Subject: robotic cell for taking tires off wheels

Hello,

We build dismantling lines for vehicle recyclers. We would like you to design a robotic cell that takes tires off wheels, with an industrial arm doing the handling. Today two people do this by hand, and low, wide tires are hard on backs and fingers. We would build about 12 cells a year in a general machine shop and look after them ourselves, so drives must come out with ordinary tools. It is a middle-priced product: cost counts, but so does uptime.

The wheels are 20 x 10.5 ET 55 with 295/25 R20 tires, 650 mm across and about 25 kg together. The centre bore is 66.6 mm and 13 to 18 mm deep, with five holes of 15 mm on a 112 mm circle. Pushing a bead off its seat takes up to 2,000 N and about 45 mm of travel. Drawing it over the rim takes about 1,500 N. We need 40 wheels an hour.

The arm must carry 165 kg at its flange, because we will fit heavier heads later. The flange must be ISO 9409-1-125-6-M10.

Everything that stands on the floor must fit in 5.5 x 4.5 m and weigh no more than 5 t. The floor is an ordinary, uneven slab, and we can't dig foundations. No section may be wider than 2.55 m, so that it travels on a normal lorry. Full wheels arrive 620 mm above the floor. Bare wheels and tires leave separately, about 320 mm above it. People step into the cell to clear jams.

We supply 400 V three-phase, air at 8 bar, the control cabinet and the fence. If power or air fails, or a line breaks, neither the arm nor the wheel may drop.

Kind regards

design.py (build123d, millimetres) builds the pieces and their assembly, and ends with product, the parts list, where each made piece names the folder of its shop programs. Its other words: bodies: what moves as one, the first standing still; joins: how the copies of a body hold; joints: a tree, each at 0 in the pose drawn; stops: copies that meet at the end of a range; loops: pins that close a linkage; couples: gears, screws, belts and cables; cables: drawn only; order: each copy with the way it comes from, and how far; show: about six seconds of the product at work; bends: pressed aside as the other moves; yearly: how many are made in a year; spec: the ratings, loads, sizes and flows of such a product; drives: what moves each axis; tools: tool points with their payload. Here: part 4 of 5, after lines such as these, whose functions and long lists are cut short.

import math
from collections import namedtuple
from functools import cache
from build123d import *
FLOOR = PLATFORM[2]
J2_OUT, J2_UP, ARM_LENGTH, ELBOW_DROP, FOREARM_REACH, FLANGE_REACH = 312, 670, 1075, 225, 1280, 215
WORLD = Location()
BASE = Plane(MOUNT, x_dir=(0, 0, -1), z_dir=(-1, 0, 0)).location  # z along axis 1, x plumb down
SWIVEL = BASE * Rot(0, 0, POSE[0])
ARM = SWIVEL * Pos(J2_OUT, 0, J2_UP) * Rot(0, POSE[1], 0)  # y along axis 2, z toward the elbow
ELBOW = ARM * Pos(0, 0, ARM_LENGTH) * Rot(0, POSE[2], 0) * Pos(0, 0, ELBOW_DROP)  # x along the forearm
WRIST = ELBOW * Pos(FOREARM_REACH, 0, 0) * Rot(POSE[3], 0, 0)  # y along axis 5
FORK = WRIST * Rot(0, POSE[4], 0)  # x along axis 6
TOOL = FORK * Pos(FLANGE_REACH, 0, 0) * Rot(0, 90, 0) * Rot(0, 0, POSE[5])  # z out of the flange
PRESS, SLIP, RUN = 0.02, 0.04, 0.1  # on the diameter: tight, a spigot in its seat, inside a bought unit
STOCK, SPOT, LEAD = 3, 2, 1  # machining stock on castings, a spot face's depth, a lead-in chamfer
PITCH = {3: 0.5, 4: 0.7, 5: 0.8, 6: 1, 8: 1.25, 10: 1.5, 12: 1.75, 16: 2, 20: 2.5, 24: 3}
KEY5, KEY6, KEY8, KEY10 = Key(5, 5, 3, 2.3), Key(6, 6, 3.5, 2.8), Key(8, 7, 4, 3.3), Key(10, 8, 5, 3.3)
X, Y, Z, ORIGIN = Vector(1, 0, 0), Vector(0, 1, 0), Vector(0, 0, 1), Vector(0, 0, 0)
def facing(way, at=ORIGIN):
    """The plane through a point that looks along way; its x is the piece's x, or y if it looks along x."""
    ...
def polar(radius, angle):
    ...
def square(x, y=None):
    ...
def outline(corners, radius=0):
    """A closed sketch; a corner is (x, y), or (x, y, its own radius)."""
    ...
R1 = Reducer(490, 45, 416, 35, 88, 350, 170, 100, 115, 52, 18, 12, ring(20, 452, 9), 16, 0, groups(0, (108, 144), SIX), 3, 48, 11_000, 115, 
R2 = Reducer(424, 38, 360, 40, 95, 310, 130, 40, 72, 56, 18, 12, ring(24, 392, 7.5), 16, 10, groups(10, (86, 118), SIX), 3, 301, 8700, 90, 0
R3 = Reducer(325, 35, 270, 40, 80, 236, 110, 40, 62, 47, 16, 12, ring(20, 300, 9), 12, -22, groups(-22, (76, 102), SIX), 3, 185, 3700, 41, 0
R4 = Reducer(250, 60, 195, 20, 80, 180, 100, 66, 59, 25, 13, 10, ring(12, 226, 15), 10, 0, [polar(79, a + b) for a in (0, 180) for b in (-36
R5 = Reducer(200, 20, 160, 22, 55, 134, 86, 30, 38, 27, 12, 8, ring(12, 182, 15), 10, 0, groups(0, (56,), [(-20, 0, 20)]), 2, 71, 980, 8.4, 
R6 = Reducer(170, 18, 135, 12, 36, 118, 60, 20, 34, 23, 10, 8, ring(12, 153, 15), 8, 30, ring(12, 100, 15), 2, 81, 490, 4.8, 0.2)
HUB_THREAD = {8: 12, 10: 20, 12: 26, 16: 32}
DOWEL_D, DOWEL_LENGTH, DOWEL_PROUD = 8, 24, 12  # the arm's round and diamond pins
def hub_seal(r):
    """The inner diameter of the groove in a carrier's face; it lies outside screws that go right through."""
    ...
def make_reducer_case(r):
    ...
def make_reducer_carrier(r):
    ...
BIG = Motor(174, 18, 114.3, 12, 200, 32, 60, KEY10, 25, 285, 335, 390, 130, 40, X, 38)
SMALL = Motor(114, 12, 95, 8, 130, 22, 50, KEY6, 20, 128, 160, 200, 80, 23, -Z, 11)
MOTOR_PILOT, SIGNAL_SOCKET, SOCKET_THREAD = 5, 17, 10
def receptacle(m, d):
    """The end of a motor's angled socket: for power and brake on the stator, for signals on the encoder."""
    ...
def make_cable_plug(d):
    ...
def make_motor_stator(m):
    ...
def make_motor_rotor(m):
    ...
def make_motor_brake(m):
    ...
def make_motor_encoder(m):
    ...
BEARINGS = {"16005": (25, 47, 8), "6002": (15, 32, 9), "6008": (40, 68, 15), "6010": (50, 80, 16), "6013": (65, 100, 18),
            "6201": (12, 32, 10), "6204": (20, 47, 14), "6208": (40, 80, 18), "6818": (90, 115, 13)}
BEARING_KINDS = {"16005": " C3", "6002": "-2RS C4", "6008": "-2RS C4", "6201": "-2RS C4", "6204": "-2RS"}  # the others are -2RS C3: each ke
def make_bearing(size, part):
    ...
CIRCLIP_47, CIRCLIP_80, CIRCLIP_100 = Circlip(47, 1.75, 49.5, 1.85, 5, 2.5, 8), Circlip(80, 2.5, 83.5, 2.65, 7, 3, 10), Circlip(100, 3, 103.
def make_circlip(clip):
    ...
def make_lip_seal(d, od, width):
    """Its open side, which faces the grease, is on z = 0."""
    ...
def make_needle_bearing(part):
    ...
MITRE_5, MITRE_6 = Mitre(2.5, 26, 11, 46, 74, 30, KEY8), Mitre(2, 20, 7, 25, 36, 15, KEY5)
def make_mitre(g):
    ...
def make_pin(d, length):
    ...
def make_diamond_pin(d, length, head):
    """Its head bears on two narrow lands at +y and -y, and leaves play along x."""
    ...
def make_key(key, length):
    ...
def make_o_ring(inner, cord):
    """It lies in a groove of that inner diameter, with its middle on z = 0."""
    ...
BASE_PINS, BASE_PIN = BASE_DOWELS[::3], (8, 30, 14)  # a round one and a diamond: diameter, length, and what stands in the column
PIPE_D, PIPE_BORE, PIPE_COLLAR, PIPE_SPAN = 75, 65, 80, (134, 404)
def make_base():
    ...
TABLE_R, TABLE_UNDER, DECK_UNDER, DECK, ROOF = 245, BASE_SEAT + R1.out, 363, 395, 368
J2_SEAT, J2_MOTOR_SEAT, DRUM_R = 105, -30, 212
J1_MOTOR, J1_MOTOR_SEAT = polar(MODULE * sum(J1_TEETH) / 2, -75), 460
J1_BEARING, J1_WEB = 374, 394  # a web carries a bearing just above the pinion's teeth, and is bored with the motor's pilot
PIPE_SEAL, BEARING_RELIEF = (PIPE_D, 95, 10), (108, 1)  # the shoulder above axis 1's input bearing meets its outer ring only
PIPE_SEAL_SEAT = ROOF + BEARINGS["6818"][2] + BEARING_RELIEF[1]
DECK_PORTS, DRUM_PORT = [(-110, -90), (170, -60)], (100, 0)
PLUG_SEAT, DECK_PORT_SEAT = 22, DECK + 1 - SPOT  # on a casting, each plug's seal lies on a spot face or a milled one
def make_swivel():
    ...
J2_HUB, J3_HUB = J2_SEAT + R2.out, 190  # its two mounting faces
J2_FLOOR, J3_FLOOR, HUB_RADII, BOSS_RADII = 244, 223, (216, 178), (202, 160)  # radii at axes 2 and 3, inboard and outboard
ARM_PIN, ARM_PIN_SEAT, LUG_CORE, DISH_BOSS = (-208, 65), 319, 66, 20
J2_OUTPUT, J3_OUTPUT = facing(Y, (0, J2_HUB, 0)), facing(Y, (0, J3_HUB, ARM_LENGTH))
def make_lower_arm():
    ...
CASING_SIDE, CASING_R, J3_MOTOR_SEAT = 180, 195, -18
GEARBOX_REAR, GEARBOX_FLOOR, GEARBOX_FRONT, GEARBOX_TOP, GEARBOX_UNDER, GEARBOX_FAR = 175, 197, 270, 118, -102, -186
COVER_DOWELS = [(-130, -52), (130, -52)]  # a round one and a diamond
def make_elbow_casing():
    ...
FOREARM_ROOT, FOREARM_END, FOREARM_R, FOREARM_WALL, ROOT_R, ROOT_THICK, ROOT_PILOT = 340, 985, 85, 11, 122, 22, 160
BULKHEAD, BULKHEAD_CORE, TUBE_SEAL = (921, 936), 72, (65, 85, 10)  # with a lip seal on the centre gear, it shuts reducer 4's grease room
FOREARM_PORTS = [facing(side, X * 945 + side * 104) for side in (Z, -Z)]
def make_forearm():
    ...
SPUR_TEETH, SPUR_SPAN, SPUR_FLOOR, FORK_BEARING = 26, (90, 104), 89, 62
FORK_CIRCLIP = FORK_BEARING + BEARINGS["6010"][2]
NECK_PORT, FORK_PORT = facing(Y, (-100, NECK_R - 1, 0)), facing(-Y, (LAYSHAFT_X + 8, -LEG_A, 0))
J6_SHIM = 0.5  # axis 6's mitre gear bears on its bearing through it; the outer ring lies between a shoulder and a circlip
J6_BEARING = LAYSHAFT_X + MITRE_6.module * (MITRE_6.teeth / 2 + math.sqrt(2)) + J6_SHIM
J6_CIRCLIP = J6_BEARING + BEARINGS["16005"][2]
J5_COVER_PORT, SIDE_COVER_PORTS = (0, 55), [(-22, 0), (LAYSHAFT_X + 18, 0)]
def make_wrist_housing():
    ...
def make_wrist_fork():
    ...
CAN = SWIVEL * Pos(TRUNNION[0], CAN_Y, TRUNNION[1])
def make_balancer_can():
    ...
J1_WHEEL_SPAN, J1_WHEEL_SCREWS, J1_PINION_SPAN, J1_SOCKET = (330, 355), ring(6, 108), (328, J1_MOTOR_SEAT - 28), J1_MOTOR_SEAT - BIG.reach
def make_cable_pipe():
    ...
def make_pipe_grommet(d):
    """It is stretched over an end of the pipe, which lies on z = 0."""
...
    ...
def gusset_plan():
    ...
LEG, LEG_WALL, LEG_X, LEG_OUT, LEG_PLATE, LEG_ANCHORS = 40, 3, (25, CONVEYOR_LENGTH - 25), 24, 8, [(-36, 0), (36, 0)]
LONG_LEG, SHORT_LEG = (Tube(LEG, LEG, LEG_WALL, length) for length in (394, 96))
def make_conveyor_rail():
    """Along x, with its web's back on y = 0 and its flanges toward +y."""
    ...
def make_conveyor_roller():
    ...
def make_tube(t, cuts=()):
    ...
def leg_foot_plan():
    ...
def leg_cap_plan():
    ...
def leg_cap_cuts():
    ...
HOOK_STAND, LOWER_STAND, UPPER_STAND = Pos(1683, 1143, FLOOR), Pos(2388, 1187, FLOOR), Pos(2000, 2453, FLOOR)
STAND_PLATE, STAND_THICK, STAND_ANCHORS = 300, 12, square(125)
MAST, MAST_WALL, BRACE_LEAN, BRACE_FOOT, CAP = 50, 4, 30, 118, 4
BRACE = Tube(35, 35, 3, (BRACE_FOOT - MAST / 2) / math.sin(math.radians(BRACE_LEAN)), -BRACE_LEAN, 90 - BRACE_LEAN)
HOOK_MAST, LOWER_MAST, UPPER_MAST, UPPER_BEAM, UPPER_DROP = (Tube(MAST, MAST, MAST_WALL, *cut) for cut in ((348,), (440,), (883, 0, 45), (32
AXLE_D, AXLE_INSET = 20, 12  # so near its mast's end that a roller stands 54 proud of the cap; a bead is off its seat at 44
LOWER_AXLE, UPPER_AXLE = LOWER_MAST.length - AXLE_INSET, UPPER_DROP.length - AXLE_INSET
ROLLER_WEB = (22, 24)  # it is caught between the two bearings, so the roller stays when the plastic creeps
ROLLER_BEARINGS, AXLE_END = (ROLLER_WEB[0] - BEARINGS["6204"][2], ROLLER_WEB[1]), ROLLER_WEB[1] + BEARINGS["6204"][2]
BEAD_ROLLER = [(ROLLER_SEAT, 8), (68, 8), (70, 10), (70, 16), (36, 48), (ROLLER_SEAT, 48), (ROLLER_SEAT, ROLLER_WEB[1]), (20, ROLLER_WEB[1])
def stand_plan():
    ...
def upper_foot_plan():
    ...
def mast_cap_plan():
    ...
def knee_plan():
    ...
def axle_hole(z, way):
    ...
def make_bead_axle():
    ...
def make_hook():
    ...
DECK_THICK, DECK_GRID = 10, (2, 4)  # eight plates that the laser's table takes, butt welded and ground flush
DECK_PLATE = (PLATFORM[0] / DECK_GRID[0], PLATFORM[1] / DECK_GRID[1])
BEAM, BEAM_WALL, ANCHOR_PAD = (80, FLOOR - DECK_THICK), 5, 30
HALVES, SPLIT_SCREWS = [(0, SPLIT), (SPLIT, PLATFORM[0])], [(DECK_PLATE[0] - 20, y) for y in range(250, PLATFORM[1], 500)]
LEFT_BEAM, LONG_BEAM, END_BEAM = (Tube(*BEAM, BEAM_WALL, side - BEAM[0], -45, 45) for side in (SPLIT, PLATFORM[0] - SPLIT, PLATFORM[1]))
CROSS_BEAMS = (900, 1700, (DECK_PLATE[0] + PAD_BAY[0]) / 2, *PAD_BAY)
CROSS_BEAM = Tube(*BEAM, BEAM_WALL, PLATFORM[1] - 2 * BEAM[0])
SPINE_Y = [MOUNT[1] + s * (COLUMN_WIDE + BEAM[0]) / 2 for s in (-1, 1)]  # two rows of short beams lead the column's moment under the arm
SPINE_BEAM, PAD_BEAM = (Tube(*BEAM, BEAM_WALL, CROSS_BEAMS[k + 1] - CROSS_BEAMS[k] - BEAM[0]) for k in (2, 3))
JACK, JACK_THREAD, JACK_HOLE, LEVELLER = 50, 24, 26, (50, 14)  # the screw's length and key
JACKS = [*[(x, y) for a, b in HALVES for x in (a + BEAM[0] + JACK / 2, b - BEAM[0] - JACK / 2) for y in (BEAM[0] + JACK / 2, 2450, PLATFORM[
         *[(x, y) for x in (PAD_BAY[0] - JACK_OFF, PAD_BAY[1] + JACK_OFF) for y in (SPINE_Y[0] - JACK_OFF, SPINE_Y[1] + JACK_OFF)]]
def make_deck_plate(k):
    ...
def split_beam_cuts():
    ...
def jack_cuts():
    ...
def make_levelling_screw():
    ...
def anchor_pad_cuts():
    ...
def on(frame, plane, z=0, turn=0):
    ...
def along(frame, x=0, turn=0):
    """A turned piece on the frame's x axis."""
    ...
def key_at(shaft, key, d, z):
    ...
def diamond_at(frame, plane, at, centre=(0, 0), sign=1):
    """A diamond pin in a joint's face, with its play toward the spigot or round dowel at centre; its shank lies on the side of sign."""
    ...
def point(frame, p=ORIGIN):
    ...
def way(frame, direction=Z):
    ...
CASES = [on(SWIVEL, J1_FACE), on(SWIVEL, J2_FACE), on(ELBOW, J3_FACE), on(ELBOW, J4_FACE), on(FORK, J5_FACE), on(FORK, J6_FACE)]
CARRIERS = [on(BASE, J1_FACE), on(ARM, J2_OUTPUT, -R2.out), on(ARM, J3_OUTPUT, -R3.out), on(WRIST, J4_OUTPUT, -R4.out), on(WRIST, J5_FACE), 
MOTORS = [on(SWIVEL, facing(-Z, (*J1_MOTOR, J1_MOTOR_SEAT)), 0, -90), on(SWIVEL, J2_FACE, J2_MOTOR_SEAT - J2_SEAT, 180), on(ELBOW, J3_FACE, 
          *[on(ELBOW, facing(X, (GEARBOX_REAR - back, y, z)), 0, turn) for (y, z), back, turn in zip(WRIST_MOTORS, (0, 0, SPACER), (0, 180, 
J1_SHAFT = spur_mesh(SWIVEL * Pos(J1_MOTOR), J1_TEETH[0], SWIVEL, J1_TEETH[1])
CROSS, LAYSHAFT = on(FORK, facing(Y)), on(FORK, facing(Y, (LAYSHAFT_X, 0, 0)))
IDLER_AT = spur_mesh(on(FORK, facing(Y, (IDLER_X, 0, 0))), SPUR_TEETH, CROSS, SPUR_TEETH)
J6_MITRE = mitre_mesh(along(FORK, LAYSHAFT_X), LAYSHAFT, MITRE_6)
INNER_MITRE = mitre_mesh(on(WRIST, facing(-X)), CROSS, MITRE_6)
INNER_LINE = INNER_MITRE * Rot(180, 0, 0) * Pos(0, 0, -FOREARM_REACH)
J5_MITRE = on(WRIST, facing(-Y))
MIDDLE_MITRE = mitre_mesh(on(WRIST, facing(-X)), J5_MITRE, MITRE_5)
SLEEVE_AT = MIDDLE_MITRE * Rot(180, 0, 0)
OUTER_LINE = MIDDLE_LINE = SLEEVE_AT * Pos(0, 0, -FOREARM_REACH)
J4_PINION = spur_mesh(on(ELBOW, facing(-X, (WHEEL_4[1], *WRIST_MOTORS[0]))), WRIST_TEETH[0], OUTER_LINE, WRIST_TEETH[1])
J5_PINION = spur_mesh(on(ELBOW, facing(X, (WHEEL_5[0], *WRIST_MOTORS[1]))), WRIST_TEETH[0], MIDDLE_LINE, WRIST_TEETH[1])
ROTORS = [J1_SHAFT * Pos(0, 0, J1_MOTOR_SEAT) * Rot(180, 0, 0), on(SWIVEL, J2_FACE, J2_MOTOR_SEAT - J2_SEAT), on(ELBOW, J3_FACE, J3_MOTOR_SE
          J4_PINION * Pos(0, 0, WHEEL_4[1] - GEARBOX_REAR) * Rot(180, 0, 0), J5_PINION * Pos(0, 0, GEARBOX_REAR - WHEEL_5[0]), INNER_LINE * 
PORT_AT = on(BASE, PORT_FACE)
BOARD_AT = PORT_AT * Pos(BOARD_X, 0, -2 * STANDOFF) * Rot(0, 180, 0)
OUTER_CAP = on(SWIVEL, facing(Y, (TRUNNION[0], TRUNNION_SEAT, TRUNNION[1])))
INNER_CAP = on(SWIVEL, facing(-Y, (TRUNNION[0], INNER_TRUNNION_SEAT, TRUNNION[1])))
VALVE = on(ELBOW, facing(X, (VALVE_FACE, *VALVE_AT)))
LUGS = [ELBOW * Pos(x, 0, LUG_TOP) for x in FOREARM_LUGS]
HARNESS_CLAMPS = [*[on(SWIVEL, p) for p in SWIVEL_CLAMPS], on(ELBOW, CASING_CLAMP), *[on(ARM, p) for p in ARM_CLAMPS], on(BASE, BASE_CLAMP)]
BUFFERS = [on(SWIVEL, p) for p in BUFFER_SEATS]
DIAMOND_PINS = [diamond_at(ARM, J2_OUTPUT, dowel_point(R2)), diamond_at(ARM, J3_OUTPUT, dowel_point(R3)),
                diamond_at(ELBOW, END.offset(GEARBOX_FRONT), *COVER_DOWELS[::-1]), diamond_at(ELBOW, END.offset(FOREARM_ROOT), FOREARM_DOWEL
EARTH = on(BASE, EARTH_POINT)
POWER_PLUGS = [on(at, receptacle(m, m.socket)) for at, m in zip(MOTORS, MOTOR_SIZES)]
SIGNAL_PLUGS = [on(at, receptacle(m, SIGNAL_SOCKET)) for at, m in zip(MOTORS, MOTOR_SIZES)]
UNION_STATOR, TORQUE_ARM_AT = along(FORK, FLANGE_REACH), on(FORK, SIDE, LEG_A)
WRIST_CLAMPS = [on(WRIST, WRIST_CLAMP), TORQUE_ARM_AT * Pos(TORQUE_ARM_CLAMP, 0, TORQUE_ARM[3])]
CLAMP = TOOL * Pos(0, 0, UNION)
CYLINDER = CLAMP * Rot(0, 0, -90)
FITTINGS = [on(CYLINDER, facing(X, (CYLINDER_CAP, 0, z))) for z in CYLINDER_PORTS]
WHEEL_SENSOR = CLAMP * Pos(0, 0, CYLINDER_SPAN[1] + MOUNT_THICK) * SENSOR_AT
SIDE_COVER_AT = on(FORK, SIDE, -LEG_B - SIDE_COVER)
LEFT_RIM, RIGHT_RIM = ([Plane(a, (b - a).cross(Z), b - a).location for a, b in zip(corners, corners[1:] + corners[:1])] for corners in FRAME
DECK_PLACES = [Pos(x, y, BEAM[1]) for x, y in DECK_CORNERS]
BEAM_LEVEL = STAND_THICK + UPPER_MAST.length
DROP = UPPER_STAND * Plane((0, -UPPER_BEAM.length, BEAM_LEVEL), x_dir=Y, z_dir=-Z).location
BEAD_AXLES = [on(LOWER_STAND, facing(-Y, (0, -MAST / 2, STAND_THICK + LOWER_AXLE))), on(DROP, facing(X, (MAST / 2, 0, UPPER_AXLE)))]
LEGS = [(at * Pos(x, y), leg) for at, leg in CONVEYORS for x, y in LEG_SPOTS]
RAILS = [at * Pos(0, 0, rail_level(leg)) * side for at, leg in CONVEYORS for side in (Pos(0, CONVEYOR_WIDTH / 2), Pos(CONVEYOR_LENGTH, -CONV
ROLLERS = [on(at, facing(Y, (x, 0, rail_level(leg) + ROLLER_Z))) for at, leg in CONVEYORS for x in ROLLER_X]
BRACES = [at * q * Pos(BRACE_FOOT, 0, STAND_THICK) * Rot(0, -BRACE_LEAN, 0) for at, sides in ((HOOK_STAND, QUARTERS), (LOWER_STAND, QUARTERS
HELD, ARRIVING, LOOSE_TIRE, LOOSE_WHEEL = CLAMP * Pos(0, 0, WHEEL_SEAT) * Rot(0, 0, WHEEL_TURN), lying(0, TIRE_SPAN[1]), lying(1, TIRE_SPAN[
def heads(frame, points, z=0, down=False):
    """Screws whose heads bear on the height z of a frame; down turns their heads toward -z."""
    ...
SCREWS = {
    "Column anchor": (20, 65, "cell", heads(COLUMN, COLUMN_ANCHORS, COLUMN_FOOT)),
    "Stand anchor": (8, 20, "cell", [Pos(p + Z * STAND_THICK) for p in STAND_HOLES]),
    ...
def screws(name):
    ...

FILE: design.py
# Ball bearings: size, place, the body of the inner ring and the piece that it sits on, the same for the outer ring
BEARING_SEATS = [
    ("6818", SWIVEL * Pos(0, 0, ROOF), "J1 input", "J1 centre gear-1", "swivel", "Swivel-1"),
    ("6008", along(ELBOW, WHEEL_4[0]), "middle tube", "J5 wheel-1", "outer tube", "J4 wheel-1"),
    *[("6013", along(ELBOW, x), "outer tube", "J4 wheel-1", "elbow", "Gearbox cover-1") for x in (HUB_4[0], HUB_4[0] + 18)],
    *[("6208", along(WRIST, x), "middle tube", "J5 sleeve-1", "wrist", "Wrist housing-1") for x in (REAR_BEARING, FRONT_BEARING)],
    ("6208", SWIVEL * Pos(*J1_MOTOR, J1_BEARING), "J1 rotor", "J1 pinion-1", "swivel", "Swivel-1"),
    ("6010", CROSS * Pos(0, 0, FORK_BEARING), "wrist", "Cartridge-1", "fork", "Wrist fork-1"),
    *[("6002", CROSS * Pos(0, 0, z), "cross shaft", "Cross shaft-1", "wrist", "Cartridge-1") for z in CROSS_BEARINGS],
    *[("6002", LAYSHAFT * Pos(0, 0, z), "layshaft", "Cross shaft-2", "fork", "Cartridge-2") for z in CROSS_BEARINGS],
    ("6201", IDLER_AT * Pos(0, 0, IDLER_BEARING), "fork", "Idler stud-1", "idler", "Idler-1"),
    ("16005", along(FORK, J6_BEARING), "J6 input", "Small mitre gear-4", "fork", "Wrist fork-1"),
    *[("6204", at * Pos(0, 0, z), "cell", f"Bead axle-{k}", body, f"Bead roller-{k}") for k, at, body in zip((1, 2), BEAD_AXLES, ("lower roller", "upper roller")) for z in ROLLER_BEARINGS],
]


def rings(size, part):
    race = make_bearing(size, part)
    return [at * race for s, at, *_ in BEARING_SEATS if s == size]


def copies(shape, places):
    return [at * shape for at in places]


# ---------------------------------------------------------------- harness and hoses
def station(body, frame, at, heading):
    return body, Vector(point(frame, at)), Vector(way(frame, Vector(heading).normalized()))


def trunk(*stations):
    """The sections of a bundle along its way, carried on without twist."""
    sections, across = [], Vector(way(BASE, Y))
    for body, at, heading in stations:
        across = (across - heading * across.dot(heading)).normalized() if abs(across.dot(heading)) < 0.95 else sections[-1][1].z_dir * -across.dot(heading)
        across = (across - heading * across.dot(heading)).normalized()
        sections.append((body, Plane(at, across, heading)))
    return sections


TRUNK = trunk(
    station("cell", HARNESS_CLAMPS[-1], (0, 0, CLAMP_RISE), -X), station("cell", BASE, (0, 0, PIPE_SPAN[0] + 6), Z), station("swivel", SWIVEL, (0, 0, PIPE_SPAN[1] + 6), Z),
    station("swivel", SWIVEL, (100, 0, 512), X), station("swivel", HARNESS_CLAMPS[0], (0, 0, CLAMP_RISE), X),
    station("swivel", SWIVEL, (475, -60, 575), (0.4, 0, 1)), station("swivel", SWIVEL, (510, -45, 790), (-0.2, 0.2, 1)), station("swivel", HARNESS_CLAMPS[1], (0, 0, CLAMP_RISE), X),
    station("lower arm", ARM, (250, 110, 290), (-0.8, 0.3, 0.6)), station("lower arm", ARM, (125, 140, 345), (-1, 0, 0.6)),  # a bow for axis 2's range
    *[station("lower arm", clamp, (0, 0, CLAMP_RISE), X) for clamp in HARNESS_CLAMPS[3:5]],
    station("lower arm", ARM, (95, 140, 680), (0.4, -0.2, 1)), station("lower arm", ARM, (150, 75, 735), (0.4, -1, 0)), station("lower arm", ARM, (150, 15, 640), (-0.2, -0.2, -1)),
    station("lower arm", ARM, (65, 15, 555), -X), station("lower arm", ARM, (-20, 65, 650), (-0.3, 0.5, 1)), station("lower arm", ARM, (-95, 130, 810), (-0.4, 0.1, 1)),  # a loop of 1000 for axis 3's
    station("elbow", HARNESS_CLAMPS[2], (0, 0, CLAMP_RISE), -X))
AT_J1, AT_J2 = 3, 5  # so many sections are shared by the cables of motor 1, and one fewer than the second number by those of motor 2


def cable(d, finish, *stations):
    return {"d": d, "finish": finish, "through": [[body, list(at), list(heading)] for body, at, heading in stations]}


def strand(d, finish, start, slot, sections, *branch):
    """A cable from the back of the connector plate, in its slot (radius, angle) of the bundle, and on along its own branch."""
    bundle = [(body, plane.from_local_coords(polar(*slot)), plane.z_dir) for body, plane in TRUNK[:sections]]
    return cable(d, finish, station("cell", PORT_AT, start, -Z), *bundle, *branch)


def pole(socket, x, y):
    return SOCKETS[socket].x + x, y, PLATE_THICK - 22


def into(body, plug, d):
    return station(body, plug, (0, 0, d + 4), -Z)


def on_swivel(*rows):
    return [station("swivel", SWIVEL, *row) for row in rows]


def on_elbow(*rows):
    return [station("elbow", ELBOW, *row) for row in rows]


# Round the forearm's nose the three lines lie in a loose coil, which winds down to the casting or opens to 190 as axis 4 makes a turn either way
COIL_R, COIL_SPAN, COIL_QUARTERS = 130, (845, 950), 13


def to_union(finish, start, k):
    """From the valve along the forearm in the hose clamps' way k, through the coil, and from the wrist's clamp over axis 5 to the fork's."""
    y, s, (a, b), pitch = HOSE_Y[k], 14 * k, polar((WRIST_BORE - HOSE_D) / 2, 120 * k - 30), (COIL_SPAN[1] - COIL_SPAN[0]) / COIL_QUARTERS
    coil = [((COIL_SPAN[0] + n * pitch + y, *polar(COIL_R, 90 + 90 * n)), (pitch / COIL_R / 1.57, *polar(1, 180 + 90 * n))) for n in range(1, COIL_QUARTERS)]
    gripped = [[station(body, clamp, (x, a, WRIST_RISE + b), X) for x in (-10, 10)] for body, clamp in zip(("wrist", "fork"), WRIST_CLAMPS)]
    return cable(HOSE_D, finish, start, *on_elbow(((390 + s, -20, -215 - s), (0.2, -1, 0.3)), ((400 + s, -112 - s, -30), Z), ((405 - s, -62, 100 + s), (0.2, 1, 0.3))),
                 *[station("elbow", lug, (x, y, HOSE_RISE), X) for lug in LUGS for x in (-9, 9)], *on_elbow(((COIL_SPAN[0] + y, y - 40, COIL_R - 12), (0.3, -1, -0.1)), *coil),
                 station("wrist", WRIST, (-290 + y, y - 132, 60), (1, -0.6, -1)), *gripped[0],
                 station("wrist", WRIST, (-100, -185 - b, a), X), station("fork", FORK, (70, -185 - b, a), X), *gripped[1],
                 station("fork", UNION_STATOR, (*UNION_INLETS[k], UNION_NECK[1] + RUN), Z))


def from_union(k, finish, *stations):
    d, angle = UNION_OUTLETS[k]
    return cable(d, finish, station("flange", on(TOOL, union_outlet(angle)), ORIGIN, Z), *[station("flange", *row) for row in stations])


def lead(finish, *rows):
    return cable(1.5, finish, *[station("cell", PORT_AT, *row) for row in rows])


def terminal(k, pin):
    """The mouth of a terminal on the board, in the connector plate's coordinates."""
    x, y = BOARD_TERMINALS[k]
    side = math.copysign(1, y)
    return (BOARD_X - x + (pin - 0.5) * TERMINAL_PITCH * side, y + 4 * side, -2 * STANDOFF - BOARD_THICK - 4)


ALL = len(TRUNK)
CABLES = [
    strand(14, "black rubber", pole(0, -8, -18), (24, 120), AT_J1, *on_swivel(((-62, 8, 570), (-0.5, 0, 1))), into("swivel", POWER_PLUGS[0], BIG.socket)),
    strand(14, "black rubber", pole(0, -8, -2), (24, 210), AT_J2 - 1, *on_swivel(((165, -95, 525), (0.1, -1, 0.1))), into("swivel", POWER_PLUGS[1], BIG.socket)),
    strand(14, "black rubber", pole(0, -8, 14), (0, 0), ALL, *on_elbow(((-190, -90, -330), -Y)), into("elbow", POWER_PLUGS[2], BIG.socket)),
    strand(11, "black rubber", pole(0, 8, -18), (13, 0), ALL, *on_elbow(((-200, -90, -215), (0, -0.4, 1))), into("elbow", POWER_PLUGS[3], SMALL.socket)),
    strand(11, "black rubber", pole(0, 8, -2), (13, 120), ALL, *on_elbow(((-215, -50, -215), (0.1, 0.1, 1)), ((-150, 70, 40), (0.3, 0.4, 1))), into("elbow", POWER_PLUGS[4], SMALL.socket)),
    strand(11, "black rubber", pole(0, 8, 14), (13, 240), ALL, *on_elbow(((-200, -66, -215), (0.1, 0, 1)), ((-160, -20, -10), (0.3, 0.2, 1))), into("elbow", POWER_PLUGS[5], SMALL.socket)),
    strand(7, "black rubber", pole(1, -8, -20), (24, 90), AT_J1, *on_swivel(((-45, 5, 660), (-0.1, 0, 1))), into("swivel", SIGNAL_PLUGS[0], SIGNAL_SOCKET)),
    strand(7, "black rubber", pole(1, -8, -10), (24, 270), AT_J2 - 1, *on_swivel(((175, -110, 560), (0.1, -1, 0.1)), ((200, -330, 580), (0.2, -1, 0))), into("swivel", SIGNAL_PLUGS[1], SIGNAL_SOCKET)),
    strand(7, "black rubber", pole(1, -8, 0), (11.5, 60), ALL, *on_elbow(((-170, -260, -305), (0.2, -1, 0))), into("elbow", SIGNAL_PLUGS[2], SIGNAL_SOCKET)),
    strand(7, "black rubber", pole(1, 8, -20), (11.5, 180), ALL, *on_elbow(((-214, -84, -200), (0, -0.3, 1))), into("elbow", SIGNAL_PLUGS[3], SIGNAL_SOCKET)),
    strand(7, "black rubber", pole(1, 8, -10), (11.5, 300), ALL, *on_elbow(((-200, -44, -215), (0.1, 0.1, 1)), ((-135, 80, 30), (0.3, 0.4, 1))), into("elbow", SIGNAL_PLUGS[4], SIGNAL_SOCKET)),
    strand(7, "black rubber", pole(1, 8, 0), (20, 60), ALL, *on_elbow(((-186, -58, -215), (0.1, 0, 1)), ((-145, -15, -20), (0.3, 0.2, 1))), into("elbow", SIGNAL_PLUGS[5], SIGNAL_SOCKET)),
    strand(5, "black rubber", pole(1, 8, 10), (19, 300), ALL, *on_elbow(((-100, -70, -385), (1, 0, -0.2)), ((240, -30, -375), (1, 0.4, 0))), station("elbow", VALVE, (0, -76, 21), Y)),
    strand(HOSE_D, "black plastic", (INLET_X, 0, PLATE_THICK - 16), (20, 180), ALL, *on_elbow(((-100, -82, -395), (1, 0, -0.2)), ((260, -50, -385), (1, 0.2, 0.1)), ((385, 20, -315), (0, 0.2, 1))),
           station("elbow", VALVE, (*VALVE_PORTS[0], 46), -Z)),
    *[to_union("#a8a41c plastic", station("elbow", VALVE, (*VALVE_PORTS[2 - k], 46), Z), k) for k in (0, 1)], to_union("#a8a41c plastic", station("elbow", VALVE, (24, 0, 38), Z), 2),
    from_union(0, "black plastic", (CYLINDER, (108, 0, 20), Z), (FITTINGS[0], (0, 0, FITTING_HIGH), -Z)),
    from_union(1, "black plastic", (CYLINDER, (108, -18, 25), Z), (CYLINDER, (92, -4, 125), Z), (FITTINGS[1], (0, 0, FITTING_HIGH), -Z)),
    from_union(2, "black rubber", (CYLINDER, (-96, 0, 12), Z), (CYLINDER, (-52, 0, 62), (1, 0, 1)), (CYLINDER, (-37, 0, STROKE_SENSOR[0]), Z)),
    from_union(3, "black rubber", (CYLINDER, (96, 17, 12), Z), (CYLINDER, (72, 14, 160), Z), (WHEEL_SENSOR, (0, -SENSOR[1] / 2, SENSOR[2] / 2), Y)),
    cable(3.8, "#9db02a plastic", station("cell", PORT_AT, pole(0, 0, 32), -Z), station("cell", BASE, (260, 60, 110), -X), station("cell", EARTH, (18, 0, 2.8), -X)),
    *[lead(colour, ((CELL_X - 24, -20 + 5 * pin, PLATE_THICK - 15), -Z), ((BOARD_X + 18, -38 + 4 * pin, -24), -X), (terminal(0, pin), Y)) for pin, colour in enumerate(("red plastic", "black plastic"))],
    *[lead(colour, (terminal(1, pin), Y), ((BOARD_X - 22, 34 + 4 * pin, -32), -X), (pole(1, 8 - 16 * pin, 22), Z)) for pin, colour in enumerate(("red plastic", "black plastic"))],
]


# Grease plugs by body, in the order of the rooms: axes 1, 2 and 3, the elbow's gearbox, axis 4, axis 5 with the mitre gears, the spur train, axis 6
PLUGS = [*[("swivel", at) for at in heads(SWIVEL, DECK_PORTS, DECK_PORT_SEAT)],
         ("swivel", on(SWIVEL, facing(-Y, (J2_OUT, J2_MOTOR_SEAT, J2_UP))) * Pos(DRUM_PORT)), ("lower arm", on(ARM, J2_OUTPUT, J2_FLOOR - J2_HUB + DISH_BOSS - SPOT)),
         ("lower arm", on(ARM, J3_OUTPUT, J3_FLOOR - J3_HUB + DISH_BOSS - SPOT)), ("elbow", on(ELBOW, facing(-Y, (0, J3_MOTOR_SEAT, -ELBOW_DROP))) * Pos(DRUM_PORT)),
         *[("elbow", at) for at in heads(along(ELBOW), COVER_PORTS, GEARBOX_FRONT + COVER_THICK)], *[("elbow", on(ELBOW, port)) for port in FOREARM_PORTS],
         ("wrist", on(WRIST, NECK_PORT)), *[("fork", at) for at in (*heads(CASES[4], [J5_COVER_PORT], -J5_COVER_DEPTH, True), *heads(SIDE_COVER_AT, SIDE_COVER_PORTS, 0, True))],
         ("fork", on(FORK, FORK_PORT)), ("flange", TOOL * Pos(0, 0, -FLANGE_RECESS))]

if __name__ == "__main__":
    upright = Plane(ORIGIN, x_dir=Z, z_dir=-X).location
    assembly = Compound(children=[
        *copies(make_tube(LONG_BEAM), RIGHT_RIM[::2]),  # Long beam
        *copies(make_tube(LEFT_BEAM), LEFT_RIM[::2]),  # Left beam
        *copies(make_tube(END_BEAM), [*LEFT_RIM[1::2], RIGHT_RIM[3]]),  # End beam
        RIGHT_RIM[1] * make_tube(END_BEAM, split_beam_cuts()),  # Split beam-1
        *copies(make_tube(CROSS_BEAM), [facing(Y, (x, BEAM[0], BEAM[1] / 2)).location for x in CROSS_BEAMS]),  # Cross beam
        *copies(make_tube(SPINE_BEAM), [facing(X, (x + BEAM[0] / 2, y, BEAM[1] / 2)).location for x in (DECK_PLATE[0], CROSS_BEAMS[2]) for y in SPINE_Y]),  # Spine beam
        *copies(make_tube(PAD_BEAM), [facing(X, (COLUMN_X, y, BEAM[1] / 2)).location for y in SPINE_Y]),  # Pad beam
        COLUMN * Pos(0, 0, -DECK_THICK - ANCHOR_PAD) * make_plate(column_foot_plan(), ANCHOR_PAD, anchor_pad_cuts()),  # Anchor pad-1
        *copies(make_plate(outline(square(JACK / 2)), BEAM[1], jack_cuts()), heads(WORLD, JACKS)),  # Jack block
        *copies(make_levelling_screw(), heads(WORLD, JACKS)),  # Levelling screw
        DECK_PLACES[0] * make_deck_plate(0),  # Deck plate A-1
        DECK_PLACES[1] * make_deck_plate(1),  # Deck plate B-1
        DECK_PLACES[2] * make_deck_plate(2),  # Deck plate C-1
        DECK_PLACES[3] * make_deck_plate(3),  # Deck plate D-1
        DECK_PLACES[4] * make_deck_plate(4),  # Deck plate E-1
        DECK_PLACES[5] * make_deck_plate(5),  # Deck plate F-1
        DECK_PLACES[6] * make_deck_plate(6),  # Deck plate G-1
        DECK_PLACES[7] * make_deck_plate(7),  # Deck plate H-1
        *copies(make_sunk_screw(8, 20), heads(WORLD, SPLIT_SCREWS, FLOOR - sunk(8))),  # Split screw
        COLUMN * make_plate(column_foot_plan(), COLUMN_FOOT, column_foot_cuts()),  # Column foot-1
        COLUMN * Pos(COLUMN_FACE, 0, COLUMN_FOOT) * upright * make_plate(column_plan(COLUMN_WIDE), COLUMN_FACE, column_face_cuts()),  # Column face-1
        COLUMN * Pos(COLUMN_DEEP, 0, COLUMN_FOOT) * upright * make_plate(column_plan(COLUMN_WIDE), COLUMN_SKIN, column_back_cuts()),  # Column back-1
        *copies(make_plate(column_plan(COLUMN_DEEP - COLUMN_FACE - COLUMN_SKIN), COLUMN_SKIN), [COLUMN * Plane(((COLUMN_FACE + COLUMN_DEEP - COLUMN_SKIN) / 2, s * COLUMN_WIDE / 2, COLUMN_FOOT), Z, -s * Y).location for s in (1, -1)]),  # Column side
        COLUMN * Pos(0, 0, COLUMN_HIGH - COLUMN_SKIN) * make_plate(column_cap_plan(), COLUMN_SKIN),  # Column cap-1
        *copies(make_plate(gusset_plan(), COLUMN_SKIN), [on(COLUMN, facing(-Y, (COLUMN_DEEP, y + COLUMN_SKIN / 2, COLUMN_FOOT))) for y in GUSSET_Y]),  # Column gusset
        *copies(make_plate(leg_foot_plan(), LEG_PLATE), [at for at, _ in LEGS]),  # Leg foot
        *copies(make_tube(LONG_LEG), [at * Pos(0, 0, LEG_PLATE) for at, _ in LEGS[:4]]),  # Long leg
        *copies(make_tube(SHORT_LEG), [at * Pos(0, 0, LEG_PLATE) for at, _ in LEGS[4:]]),  # Short leg
        *copies(make_plate(leg_cap_plan(), LEG_PLATE, leg_cap_cuts()), [at * Pos(0, 0, LEG_PLATE + leg) for at, leg in LEGS]),  # Leg cap
        *copies(make_conveyor_rail(), RAILS),  # Conveyor rail
        *copies(make_conveyor_roller(), ROLLERS),  # Conveyor roller
        *copies(make_plate(stand_plan(), STAND_THICK), [HOOK_STAND, LOWER_STAND]),  # Stand plate
        *copies(make_tube(BRACE), BRACES),  # Stand brace
        HOOK_STAND * Pos(0, 0, STAND_THICK) * make_tube(HOOK_MAST),  # Hook mast-1
        HOOK_STAND * Pos(0, 0, STAND_THICK + HOOK_MAST.length) * make_hook(),  # Hook-1
        LOWER_STAND * Pos(0, 0, STAND_THICK) * make_tube(LOWER_MAST, axle_hole(LOWER_AXLE, -Y)),  # Lower mast-1
        UPPER_STAND * make_plate(upper_foot_plan(), STAND_THICK),  # Upper foot-1
        UPPER_STAND * Pos(0, 0, STAND_THICK) * Rot(0, 0, 90) * make_tube(UPPER_MAST),  # Upper mast-1
        UPPER_STAND * Plane((0, 0, BEAM_LEVEL), Z, -Y).location * make_tube(UPPER_BEAM),  # Upper beam-1
        DROP * make_tube(UPPER_DROP, axle_hole(UPPER_AXLE, X)),  # Upper drop-1
        *copies(make_plate(knee_plan(), STAND_THICK), [UPPER_STAND * Plane((-s * STAND_THICK / 2, y, BEAM_LEVEL - MAST / 2), -s * Y, s * X).location for s, y in ((1, -MAST / 2), (-1, MAST / 2 - UPPER_BEAM.length))]),  # Knee plate
        *copies(make_plate(mast_cap_plan(), CAP), [LOWER_STAND * Pos(0, 0, STAND_THICK + LOWER_MAST.length), DROP * Pos(0, 0, UPPER_DROP.length)]),  # Mast cap
        *copies(make_bead_axle(), BEAD_AXLES),  # Bead axle
        *copies(make_turned(BEAD_ROLLER), BEAD_AXLES),  # Bead roller
        *copies(make_plate(washer_plan(24, 8.4), 2), [at * Pos(0, 0, AXLE_END) for at in BEAD_AXLES]),  # Roller washer
        *copies(make_plate(washer_plan(28, AXLE_D + 0.1), 2), [at * Pos(0, 0, ROLLER_WEB[0]) for at in BEAD_AXLES]),  # Roller shim
        *copies(make_tire(), [HELD, ARRIVING, LOOSE_TIRE]),  # Tire
        *copies(make_rim(), [HELD, ARRIVING, LOOSE_WHEEL]),  # Rim
        *copies(make_wheel_centre(), [HELD, ARRIVING, LOOSE_WHEEL]),  # Wheel centre
        BASE * make_base(),  # Base-1
        BASE * Pos(*BASE_PINS[0], -BASE_PIN[2]) * make_pin(*BASE_PIN[:2]),  # Base dowel-1
        diamond_at(BASE, Plane.XY, *BASE_PINS[::-1]) * make_diamond_pin(*BASE_PIN),  # Diamond pin-1
        BASE * make_cable_pipe(),  # Cable pipe-1
        BASE * Pos(0, 0, PIPE_SPAN[1]) * make_pipe_grommet(PIPE_D),  # Upper grommet-1
        on(BASE, facing(-Z, Z * PIPE_SPAN[0])) * make_pipe_grommet(PIPE_COLLAR),  # Lower grommet-1
        EARTH * make_earth_lug(),  # Earth lug-1
        PORT_AT * make_plate(connector_plan(), PLATE_THICK, connector_cuts()),  # Connector plate-1
        PORT_AT * Pos(SOCKETS[0].x, 0, PLATE_THICK) * make_socket(SOCKETS[0]),  # Socket-1
        PORT_AT * Pos(SOCKETS[1].x, 0, PLATE_THICK) * make_socket(SOCKETS[1]),  # Signal socket-1
        PORT_AT * Pos(INLET_X, 0, PLATE_THICK) * make_air_inlet(),  # Air inlet-1
        PORT_AT * Pos(INLET_X, 0, -5) * make_thin_nut(),  # Inlet nut-1
        PORT_AT * Pos(CELL_X, 0, PLATE_THICK) * make_cell_tray(),  # Cell tray-1
        *copies(make_cell(), [on(PORT_AT, facing(Y * (-1) ** k, (x, 0, PLATE_THICK + TRAY_FLANGE - 0.1 - CELL[0] / 2)), -CELL[1] / 2) for k, x in enumerate(CELLS)]),  # Cell
        PORT_AT * Pos(CELL_X, 0, PLATE_THICK + TRAY_FLANGE) * make_plate(tray_plan(), CELL_LID),  # Cell lid-1
        *copies(make_standoff(), heads(PORT_AT, shifted(BOARD_SCREWS, BOARD_X), -2 * STANDOFF)),  # Standoff
        BOARD_AT * make_plate(board_plan(), BOARD_THICK),  # Battery board-1
        SWIVEL * make_swivel(),  # Swivel-1
        SWIVEL * Pos(0, 0, PIPE_SEAL_SEAT) * make_lip_seal(*PIPE_SEAL),  # Pipe seal-1
        *copies(make_buffer(), BUFFERS),  # Buffer
        SWIVEL * make_j1_centre_gear(),  # J1 centre gear-1
        SWIVEL * make_j1_wheel(),  # J1 wheel-1
        J1_SHAFT * make_j1_pinion(),  # J1 pinion-1
        CASES[1] * make_input_gear(R2),  # J2 input gear-1
        CASES[2] * make_input_gear(R3),  # J3 input gear-1
        OUTER_LINE * Pos(0, 0, FOREARM_END) * make_j4_centre_gear(),  # J4 centre gear-1
        J5_MITRE * make_j5_input(),  # J5 input shaft-1
        J6_MITRE * make_j6_input(),  # J6 input shaft-1
        CASES[0] * make_reducer_case(R1),  # J1 reducer case-1
        CARRIERS[0] * make_reducer_carrier(R1),  # J1 reducer carrier-1
        CASES[0] * Pos(0, 0, 0.375 * R1.cord) * make_o_ring(R1.spigot + 1, R1.cord),  # J1 case seal-1
        CARRIERS[0] * Pos(0, 0, R1.out - 0.375 * R1.cord) * make_o_ring(hub_seal(R1), R1.cord),  # J1 hub seal-1
        CASES[1] * make_reducer_case(R2),  # J2 reducer case-1
        CARRIERS[1] * make_reducer_carrier(R2),  # J2 reducer carrier-1
        CASES[1] * Pos(0, 0, 0.375 * R2.cord) * make_o_ring(R2.spigot + 1, R2.cord),  # J2 case seal-1
        CARRIERS[1] * Pos(0, 0, R2.out - 0.375 * R2.cord) * make_o_ring(hub_seal(R2), R2.cord),  # J2 hub seal-1
        CASES[2] * make_reducer_case(R3),  # J3 reducer case-1
        CARRIERS[2] * make_reducer_carrier(R3),  # J3 reducer carrier-1
        CASES[2] * Pos(0, 0, 0.375 * R3.cord) * make_o_ring(R3.spigot + 1, R3.cord),  # J3 case seal-1
        CARRIERS[2] * Pos(0, 0, R3.out - 0.375 * R3.cord) * make_o_ring(hub_seal(R3), R3.cord),  # J3 hub seal-1
        CASES[3] * make_reducer_case(R4),  # J4 reducer case-1
        CARRIERS[3] * make_reducer_carrier(R4),  # J4 reducer carrier-1
        CASES[3] * Pos(0, 0, 0.375 * R4.cord) * make_o_ring(R4.spigot + 1, R4.cord),  # J4 case seal-1
        CARRIERS[3] * Pos(0, 0, R4.out - 0.375 * R4.cord) * make_o_ring(hub_seal(R4), R4.cord),  # J4 hub seal-1
        CASES[4] * make_reducer_case(R5),  # J5 reducer case-1
        CARRIERS[4] * make_reducer_carrier(R5),  # J5 reducer carrier-1
        CASES[4] * Pos(0, 0, 0.375 * R5.cord) * make_o_ring(R5.spigot + 1, R5.cord),  # J5 case seal-1
        CARRIERS[4] * Pos(0, 0, R5.out - 0.375 * R5.cord) * make_o_ring(hub_seal(R5), R5.cord),  # J5 hub seal-1
        CASES[5] * make_reducer_case(R6),  # J6 reducer case-1
        CARRIERS[5] * make_reducer_carrier(R6),  # J6 reducer carrier-1
        CASES[5] * Pos(0, 0, 0.375 * R6.cord) * make_o_ring(R6.spigot + 1, R6.cord),  # J6 case seal-1
        CARRIERS[5] * Pos(0, 0, R6.out - 0.375 * R6.cord) * make_o_ring(hub_seal(R6), R6.cord),  # J6 hub seal-1
        *copies(make_motor_stator(BIG), MOTORS[:3]),  # Large motor stator

        *copies(make_motor_rotor(BIG), ROTORS[:3]),  # Large motor rotor
        *copies(make_motor_brake(BIG), MOTORS[:3]),  # Large motor brake
        *copies(make_motor_encoder(BIG), MOTORS[:3]),  # Large motor encoder
        *copies(make_o_ring(BIG.pilot + 4, 2), [at * Pos(0, 0, -0.75) for at in MOTORS[:3]]),  # Large motor seal
        *copies(make_motor_stator(SMALL), MOTORS[3:]),  # Small motor stator
        *copies(make_motor_rotor(SMALL), ROTORS[3:]),  # Small motor rotor
        *copies(make_motor_brake(SMALL), MOTORS[3:]),  # Small motor brake
        *copies(make_motor_encoder(SMALL), MOTORS[3:]),  # Small motor encoder
        *copies(make_o_ring(SMALL.pilot + 4, 2), [at * Pos(0, 0, -0.75) for at in MOTORS[3:]]),  # Small motor seal
        *copies(make_cable_plug(BIG.socket), POWER_PLUGS[:3]),  # Large power plug
        *copies(make_cable_plug(SMALL.socket), POWER_PLUGS[3:]),  # Small power plug
        *copies(make_cable_plug(SIGNAL_SOCKET), SIGNAL_PLUGS),  # Signal plug
        *copies(make_harness_clamp(CLAMP_BORE), HARNESS_CLAMPS[:-1]),  # Harness clamp
        HARNESS_CLAMPS[-1] * make_harness_clamp(BASE_CLAMP_BORE),  # Base harness clamp-1
        *copies(make_hose_clamp(), LUGS),  # Hose clamp
        CAN * make_balancer_can(),  # Balancer can-1
        CAN * make_balancer_lid(),  # Balancer lid-1
        OUTER_CAP * make_trunnion_pin(OUTER_PIN),  # Outer trunnion-1
        INNER_CAP * make_trunnion_pin(INNER_PIN),  # Inner trunnion-1
        ARM * make_lower_arm(),  # Lower arm-1
        on(ARM, facing(Y, (ARM_PIN[0], ARM_PIN_HEAD, ARM_PIN[1]))) * make_arm_pin(),  # Arm pin-1
        along(ELBOW) * Pos(*COVER_DOWELS[0], GEARBOX_FRONT - DOWEL_PROUD) * make_pin(DOWEL_D, DOWEL_LENGTH),  # Dowel-1
        *copies(make_diamond_pin(DOWEL_D, DOWEL_LENGTH, DOWEL_PROUD), DIAMOND_PINS),  # Short diamond pin
        ELBOW * make_elbow_casing(),  # Elbow casing-1
        along(ELBOW, GEARBOX_REAR - SPACER) * make_motor_spacer(),  # Motor spacer-1
        *copies(make_wrist_pinion(), [J4_PINION, J5_PINION]),  # Wrist pinion
        OUTER_LINE * make_j4_wheel(),  # J4 wheel-1
        MIDDLE_LINE * make_j5_wheel(),  # J5 wheel-1
        INNER_LINE * make_coupling(),  # Coupling-1
        ELBOW * make_gearbox_cover(),  # Gearbox cover-1
        along(ELBOW, HUB_4[0] - CIRCLIP_100.thick) * make_circlip(CIRCLIP_100),  # Cover circlip-1
        VALVE * make_valve(),  # Valve-1
        ELBOW * make_forearm(),  # Forearm-1
        on(ELBOW, facing(-X, X * BULKHEAD[1])) * make_lip_seal(*TUBE_SEAL),  # Tube seal-1
        OUTER_LINE * make_drive_tube(OUTER_TUBE),  # Outer tube-1
        MIDDLE_LINE * make_drive_tube(MIDDLE_TUBE),  # Middle tube-1
        INNER_LINE * make_inner_shaft(),  # Inner shaft-1
        INNER_LINE * Pos(0, 0, STEADY_AT) * make_turned(STEADY_RING),  # Steady ring-1
        *copies(make_key(OUTER_TUBE.key, TUBE_KEY), [key_at(OUTER_LINE, OUTER_TUBE.key, OUTER_D, z) for z in key_places(OUTER_SPAN, OUTER_TUBE.key)]),  # Outer tube key
        *copies(make_key(MIDDLE_TUBE.key, TUBE_KEY), [key_at(MIDDLE_LINE, MIDDLE_TUBE.key, MIDDLE_D, z) for z in key_places(MIDDLE_SPAN, MIDDLE_TUBE.key)]),  # Tube key
        key_at(SLEEVE_AT, MITRE_5.key, MITRE_5.bore, SLEEVE_KEY[0]) * make_key(MITRE_5.key, SLEEVE_KEY[1]),  # Sleeve key-1
        *copies(make_key(KEY5, SMALL_KEY), [key_at(line, KEY5, SHAFT_D, z) for line, span in ((INNER_LINE, SHAFT_SPAN), (CROSS, CROSS_SPAN), (LAYSHAFT, CROSS_SPAN)) for z in key_places(span, KEY5)]),  # Shaft key
        WRIST * make_wrist_housing(),  # Wrist housing-1
        SLEEVE_AT * make_j5_sleeve(),  # J5 sleeve-1
        *copies(make_needle_bearing("cup"), [SLEEVE_AT * Pos(0, 0, z) for z in NEEDLES]),  # Needle cup
        *copies(make_needle_bearing("needles"), [SLEEVE_AT * Pos(0, 0, z) for z in NEEDLES]),  # Needle cage
        *copies(make_mitre(MITRE_5), [MIDDLE_MITRE, J5_MITRE]),  # Large mitre gear
        *copies(make_mitre(MITRE_6), [INNER_MITRE, CROSS, LAYSHAFT, J6_MITRE]),  # Small mitre gear
        SLEEVE_AT * Pos(0, 0, SLEEVE_SPAN[1]) * make_plate(washer_plan(28, SHAFT_D + 0.1), SHIM),  # Thrust washer-1
        FORK * make_wrist_fork(),  # Wrist fork-1
        CROSS * Pos(0, 0, FORK_CIRCLIP) * make_circlip(CIRCLIP_80),  # Fork circlip-1
        along(FORK, J6_BEARING - J6_SHIM) * make_plate(washer_plan(31, MITRE_6.hub + 0.1), J6_SHIM),  # Mitre shim-1
        along(FORK, J6_CIRCLIP) * make_circlip(CIRCLIP_47),  # Mitre circlip-1
        *copies(make_turned(CARTRIDGE), [CROSS, LAYSHAFT]),  # Cartridge
        *copies(make_cross_shaft(), [CROSS, LAYSHAFT]),  # Cross shaft
        *copies(make_plate(washer_plan(19, SHAFT_D + 0.1), SHIM), [at * Pos(0, 0, z) for at in (CROSS, LAYSHAFT) for z in (MITRE_6.back, CARTRIDGE_SPAN[1])]),  # Shim
        *copies(make_spur_gear(), [CROSS, LAYSHAFT]),  # Spur gear
        *copies(make_plate(washer_plan(END_WASHER[0], 5.3), END_WASHER[1]), [at * Pos(0, 0, SPUR_BORE[2]) for at in (CROSS, LAYSHAFT)]),  # Gear washer
        *copies(make_button_screw(5, 12), [at * Pos(0, 0, SPUR_BORE[2] + END_WASHER[1]) for at in (CROSS, LAYSHAFT)]),  # Gear screw
        IDLER_AT * make_idler(),  # Idler-1
        IDLER_AT * make_turned(IDLER_STUD),  # Idler stud-1
        CASES[4] * make_j5_cover(),  # J5 cover-1
        SIDE_COVER_AT * make_plate(side_cover_plan(), SIDE_COVER, side_cover_cuts()),  # Side cover-1
        TOOL * make_tool_flange(),  # Tool flange-1
        *copies(make_diamond_pin(FLANGE_DOWEL_D, DOWEL_LENGTH, DOWEL_PROUD), [diamond_at(at, Plane.XY, FLANGE_DOWEL, sign=-1) for at in (TOOL, CLAMP)]),  # Flange dowel
        *copies(make_plug(), [at for _, at in PLUGS]),  # Grease plug
        TORQUE_ARM_AT * make_plate(torque_arm_plan(), TORQUE_ARM[3], torque_arm_cuts()),  # Torque arm-1
        *copies(make_harness_clamp(WRIST_BORE, WRIST_RISE), WRIST_CLAMPS),  # Wrist hose clamp
        TOOL * make_union_rotor(),  # Union rotor-1
        UNION_STATOR * make_union_stator(),  # Union stator-1
        CLAMP * make_clamp_adapter(),  # Clamp adapter-1
        CLAMP * Pos(0, 0, ADAPTER) * make_plate(frame_plan(), FRAME_THICK, frame_cuts()),  # Clamp frame-1
        *copies(make_clamp_post(), [CLAMP * q * Pos(-POST_HALF, -POST_HALF, ADAPTER) for q in QUARTERS]),  # Clamp post
        CLAMP * Pos(0, 0, CYLINDER_SPAN[1]) * make_plate(mount_plan(), MOUNT_THICK, mount_cuts()),  # Cylinder mount-1
        CLAMP * Pos(0, 0, END_PLATE) * make_plate(end_plate_plan(), END_THICK, end_plate_cuts()),  # End plate-1
        CLAMP * Pos(0, 0, WHEEL_SEAT) * make_clamp_pad(),  # Clamp pad-1
        *copies(make_button_screw(3, 10), heads(CLAMP, PAD_SCREWS, WHEEL_SEAT - PAD_SCREW_SEAT)),  # Pad screw
        *copies(make_pin(*DRIVE_PIN), heads(CLAMP, DRIVE_PINS, END_PLATE)),  # Drive pin
        CYLINDER * make_air_cylinder(),  # Air cylinder-1
        CLAMP * make_air_piston(),  # Air piston-1
        CYLINDER * make_stroke_sensor(),  # Stroke sensor-1
        WHEEL_SENSOR * make_wheel_sensor(),  # Wheel sensor-1
        *copies(make_air_fitting(), FITTINGS),  # Air fitting
        CLAMP * Pos(0, 0, ROD_START + 15) * make_rod_stud(),  # Rod stud-1
        CLAMP * make_clamp_rod(),  # Clamp rod-1
        CLAMP * make_link_hub(),  # Link hub-1
        CLAMP * Pos(0, 0, PIVOT_Z + LINK_R - BUSH[2]) * make_plate(washer_plan(BUSH[1], BUSH[0] + 0.06), BUSH[2]),  # Rod bush-1
        CLAMP * make_nose_hub(),  # Nose hub-1
        CLAMP * Pos(0, 0, NOSE_Z + 5) * make_plate(washer_plan(NOSE_WASHER[0], 6.4), NOSE_WASHER[1]),  # Nose washer-1
        CLAMP * Pos(0, 0, NOSE_Z + 5 + NOSE_WASHER[1]) * make_button_screw(6, 20),  # Nose screw-1
        *copies(make_long_link(), [CLAMP * q * LONG for q in QUARTERS]),  # Long link
        *copies(make_plate(link_plan(SHORT_LINK), TONGUE, short_link_cuts()), [CLAMP * q * SHORT * Pos(0, 0, -TONGUE / 2) for q in QUARTERS]),  # Short link
        *copies(make_pin(LINK_PIN, LINK_WIDE), [CLAMP * q * at * Pos(x, 0, -LINK_WIDE / 2) for q in QUARTERS for at, x in ((LONG, 0), (LONG, LONG_LINK), (SHORT, SHORT_LINK))]),  # Link pin
        *rings("16005", "inner"),  # Inner ring 16005
        *rings("16005", "outer"),  # Outer ring 16005
        *rings("6002", "inner"),  # Inner ring 6002
        *rings("6002", "outer"),  # Outer ring 6002
        *rings("6008", "inner"),  # Inner ring 6008
        *rings("6008", "outer"),  # Outer ring 6008
        *rings("6010", "inner"),  # Inner ring 6010
        *rings("6010", "outer"),  # Outer ring 6010
        *rings("6013", "inner"),  # Inner ring 6013
        *rings("6013", "outer"),  # Outer ring 6013
        *rings("6201", "inner"),  # Inner ring 6201
        *rings("6201", "outer"),  # Outer ring 6201
        *rings("6204", "inner"),  # Inner ring 6204
        *rings("6204", "outer"),  # Outer ring 6204
        *rings("6208", "inner"),  # Inner ring 6208
        *rings("6208", "outer"),  # Outer ring 6208
        *rings("6818", "inner"),  # Inner ring 6818
        *rings("6818", "outer"),  # Outer ring 6818
        *screws("Column anchor"),  # Column anchor
        *screws("Stand anchor"),  # Stand anchor
        *screws("Leg anchor"),  # Leg anchor
        *screws("Rail screw"),  # Rail screw
        *screws("Roller screw"),  # Roller screw
        *screws("Base screw"),  # Base screw
        *screws("Port screw"),  # Port screw
        *screws("Socket screw"),  # Socket screw
        *screws("Tray screw"),  # Tray screw
        *screws("Standoff screw"),  # Standoff screw
        *screws("Board screw"),  # Board screw
        *screws("Earth screw"),  # Earth screw
        *screws("J1 hub screw"),  # J1 hub screw
        *screws("J1 case screw"),  # J1 case screw
        *screws("J1 wheel screw"),  # J1 wheel screw
        *screws("J1 pinion screw"),  # J1 pinion screw
        *screws("J1 motor screw"),  # J1 motor screw
        *screws("J2 motor screw"),  # J2 motor screw
        *screws("J2 case screw"),  # J2 case screw
        *screws("J2 gear screw"),  # J2 gear screw
        *screws("J2 hub screw"),  # J2 hub screw
        *screws("Outer cap screw"),  # Outer cap screw
        *screws("Inner cap screw"),  # Inner cap screw
        *screws("Can screw"),  # Can screw
        *screws("Lid screw"),  # Lid screw
        *screws("J3 hub screw"),  # J3 hub screw
        *screws("J3 case screw"),  # J3 case screw
        *screws("J3 gear screw"),  # J3 gear screw
        *screws("J3 motor screw"),  # J3 motor screw
        *screws("Side motor screw"),  # Side motor screw
        *screws("J6 motor screw"),  # J6 motor screw
        *screws("Cover screw"),  # Cover screw
        *screws("Valve screw"),  # Valve screw
        *screws("Hose clamp screw"),  # Hose clamp screw
        *screws("Forearm screw"),  # Forearm screw
        *screws("J4 case screw"),  # J4 case screw
        *screws("J4 hub screw"),  # J4 hub screw
        *screws("J5 hub screw"),  # J5 hub screw
        *screws("J5 case screw"),  # J5 case screw
        *screws("Side cover screw"),  # Side cover screw
        *screws("J6 case screw"),  # J6 case screw
        *screws("Flange screw"),  # Flange screw
        *screws("Torque arm screw"),  # Torque arm screw
        *screws("Adapter screw"),  # Adapter screw
        *screws("Frame screw"),  # Frame screw
        *screws("Cylinder screw"),  # Cylinder screw
        *screws("Link hub screw"),  # Link hub screw
        *screws("Sensor screw"),  # Sensor screw
    ])


# ---------------------------------------------------------------- product
YELLOW, BLACK, CHARCOAL, SLATE, GREY, TAUPE = "#a8a41c paint", "#141414 paint", "#2c2e2e paint", "#8b90a6 paint", "#928e88 paint", "#807b73 paint"
DECK_NAMES = [f"Deck plate {letter}" for letter in "ABCDEFGH"]
S235, S355, C45, ALLOY, WEAR = "mild steel S235", "structural steel S355", "steel C45", "alloy steel 42CrMo4", "wear steel 450 HB"
IRON, DUCTILE, A356, LIGHT = "cast iron", "ductile iron", "aluminium A356", "aluminium 6061-T6"


def each(name, *numbers):
    return [f"{name}-{k}" for k in numbers or (1,)]


def span(name, first, last):
    return each(name, *range(first, last + 1))


def firsts(*names):
    return [f"{name}-1" for name in names]


def screw_set(name):
    return span(name, 1, len(SCREWS[name][3]))


def made(material, finish, *names):
    return {name: {"folder": name.lower().replace(" ", "_"), "material": material, "finish": finish} for name in names}


def bought(what, material, finish, grams, **more):
    return {"bought": what, "material": material, "finish": finish, "grams": grams, **more}


def thread(d, start, end, male=False, pitch=None):
    return {"male": male, "d": d, "pitch": pitch or PITCH[d], "from": list(Vector(start)), "to": list(Vector(end))}


def tapped(d, points, z0, z1):
    return [thread(d, (x, y, z0), (x, y, z1)) for x, y in points]


def reducer_pieces(k, r, gear, kind=""):
    unit = f"{kind}cycloidal reducer with main bearings, case {r.d}, ratio {r.ratio}, rated {r.rated} N m"
    holes = [] if r is R5 else tapped(r.hub_screw, r.hub_screws, r.out, r.out - HUB_THREAD[r.hub_screw])
    return {f"J{k} reducer case": bought(unit, "steel", YELLOW if r in (R2, R5) else BLACK, 400 * r.kg), f"J{k} reducer carrier": bought(unit, "steel", BLACK, 600 * r.kg, threads=holes),
            f"J{k} {gear}": bought(unit, "hardened steel", "bright steel", 1000 * r.input_kg, threads=tapped(6, J1_WHEEL_SCREWS, J1_WHEEL_SPAN[0], J1_WHEEL_SPAN[0] - 14) if r is R1 else []),
            f"J{k} case seal": o_ring(r.spigot + 1, r.cord), f"J{k} hub seal": o_ring(hub_seal(r), r.cord)}


def o_ring(inner, cord):
    return {"bought": f"ORING {inner + 0.3 * cord:g}x{cord}"}


def motor_pieces(size, m, rating, brake):
    unit = f"AC servo motor 400 V {rating} with shaft seal, spring brake 90 V {brake} N m and absolute encoder 5 V"
    power, signal = ([thread(d, receptacle(m, d).origin, receptacle(m, d).offset(-SOCKET_THREAD).origin, True, 1)] for d in (m.socket, SIGNAL_SOCKET))
    return {f"{size} motor stator": bought(unit, "steel", BLACK, 600 * m.kg, threads=power),
            f"{size} motor rotor": bought(unit, "steel", "bright steel", 240 * m.kg, threads=tapped(8, [(0, 0)], m.reach, m.reach - 24) if m is BIG else []),
            f"{size} motor brake": bought(unit, "steel", BLACK, 140 * m.kg), f"{size} motor encoder": bought(unit, "PBT", "#a81616 plastic", 20 * m.kg, threads=signal),
            f"{size} motor seal": o_ring(m.pilot + 4, 2), f"{size} power plug": cable_plug(m.socket, "power")}


def cable_plug(d, kind):
    return bought(f"keyed {kind} plug M{d}", "zinc", BLACK, d**3 // 250 + 10, threads=[thread(d, (0, 0, -SOCKET_THREAD), ORIGIN, pitch=1)])


def bearing_pieces(size):
    d, od, width = BEARINGS[size]
    grams = round(0.0045 * (od**2 - d**2) * width)
    return {f"{part} ring {size}": bought("deep groove ball bearing " + size + BEARING_KINDS.get(size, "-2RS C3"), "bearing steel 100Cr6", "bright steel", round(share * grams)) for part, share in (("Inner", 0.33), ("Outer", 0.67))}


WHEEL, NEEDLE_BEARING = "alloy wheel 20 x 10.5 ET 55, 5 x 112, bore 66.6", "sealed needle roller bearing 15 x 21 x 12"
AIR_CYLINDER = "double-acting tandem air cylinder 63 x 28 with tie rods, inside thread M10, 4660 N pull at 8 bar, with pilot check valves in its caps and a position sensor 24 V"
ROTARY_UNION = "rotary union for a robot flange ISO 9409-1-125, two air ways 10 bar with push-in ports 6, six slip rings 24 V 2 A"
PIECES = {
    **made(S235, TAUPE, "Long beam", "Left beam", "End beam", "Split beam", "Cross beam", "Spine beam", "Pad beam", "Anchor pad", "Jack block", *DECK_NAMES),
    **made(S235, SLATE, "Column foot", "Column face", "Column back", "Column side", "Column cap", "Column gusset", "Lower mast", "Upper foot", "Upper mast", "Upper beam", "Upper drop", "Knee plate", "Mast cap", "Bead axle"),
    **made(S235, GREY, "Leg foot", "Long leg", "Short leg", "Leg cap", "Conveyor rail", "Stand plate", "Stand brace", "Hook mast"),
    **made(S355, GREY, "Clamp frame", "Clamp post", "Cylinder mount", "End plate"), **made(S235, YELLOW, "Torque arm"),
    **made("cast steel", GREY, "Hook"), **made("acetal (POM)", "#9a9db0 plastic", "Bead roller"),
    **made(IRON, CHARCOAL, "Base"), **made(IRON, YELLOW, "Balancer can"), **made(DUCTILE, YELLOW, "Swivel", "Lower arm", "Wrist housing"), **made(A356, YELLOW, "Elbow casing", "Forearm", "Wrist fork"),
    **made(LIGHT, YELLOW, "Gearbox cover", "Balancer lid", "J5 cover", "Side cover"), **made(LIGHT, BLACK, "Motor spacer"), **made(LIGHT, "anodised aluminium", "Clamp adapter"),
    **made(S235, CHARCOAL, "Connector plate", "Cell lid"), **made(S235, "bright steel", "Cable pipe"), **made("FR4", "green", "Battery board"),
    # The shop has no gear grinder, so the hardened flanks stay as hobbed
    **made(ALLOY, "bright steel", "J1 wheel", "J1 pinion", "Wrist pinion", "J4 wheel", "J5 wheel", "Spur gear", "Idler", "Outer tube", "Middle tube", "Clamp rod"),
    **made(WEAR, "bright steel", "Long link", "Short link", "Link hub", "Nose hub"), **made("phosphor bronze", "bronze", "Steady ring"),
    **made(C45, "bright steel", "Coupling", "J5 sleeve", "Cartridge", "Cross shaft", "Idler stud"), **made("hardened shaft steel", "bright steel", "Inner shaft"),
    **made(C45, "blackened steel", "Outer trunnion", "Inner trunnion", "Arm pin", "Tool flange", "Clamp pad"),
    "Levelling screw": bought("hollow levelling screw M24 x 50, hexagon 14 right through", "steel", "zinc steel", 95, threads=[thread(JACK_THREAD, ORIGIN, Z * LEVELLER[0], True)]),
    "Split screw": {"bought": "ISO10642 M8x20", "finish": TAUPE},
    "Conveyor roller": bought("gravity conveyor roller 46 x 990 with bearings, axle 12", "galvanised steel", "#c9c9c9 paint", 2300),
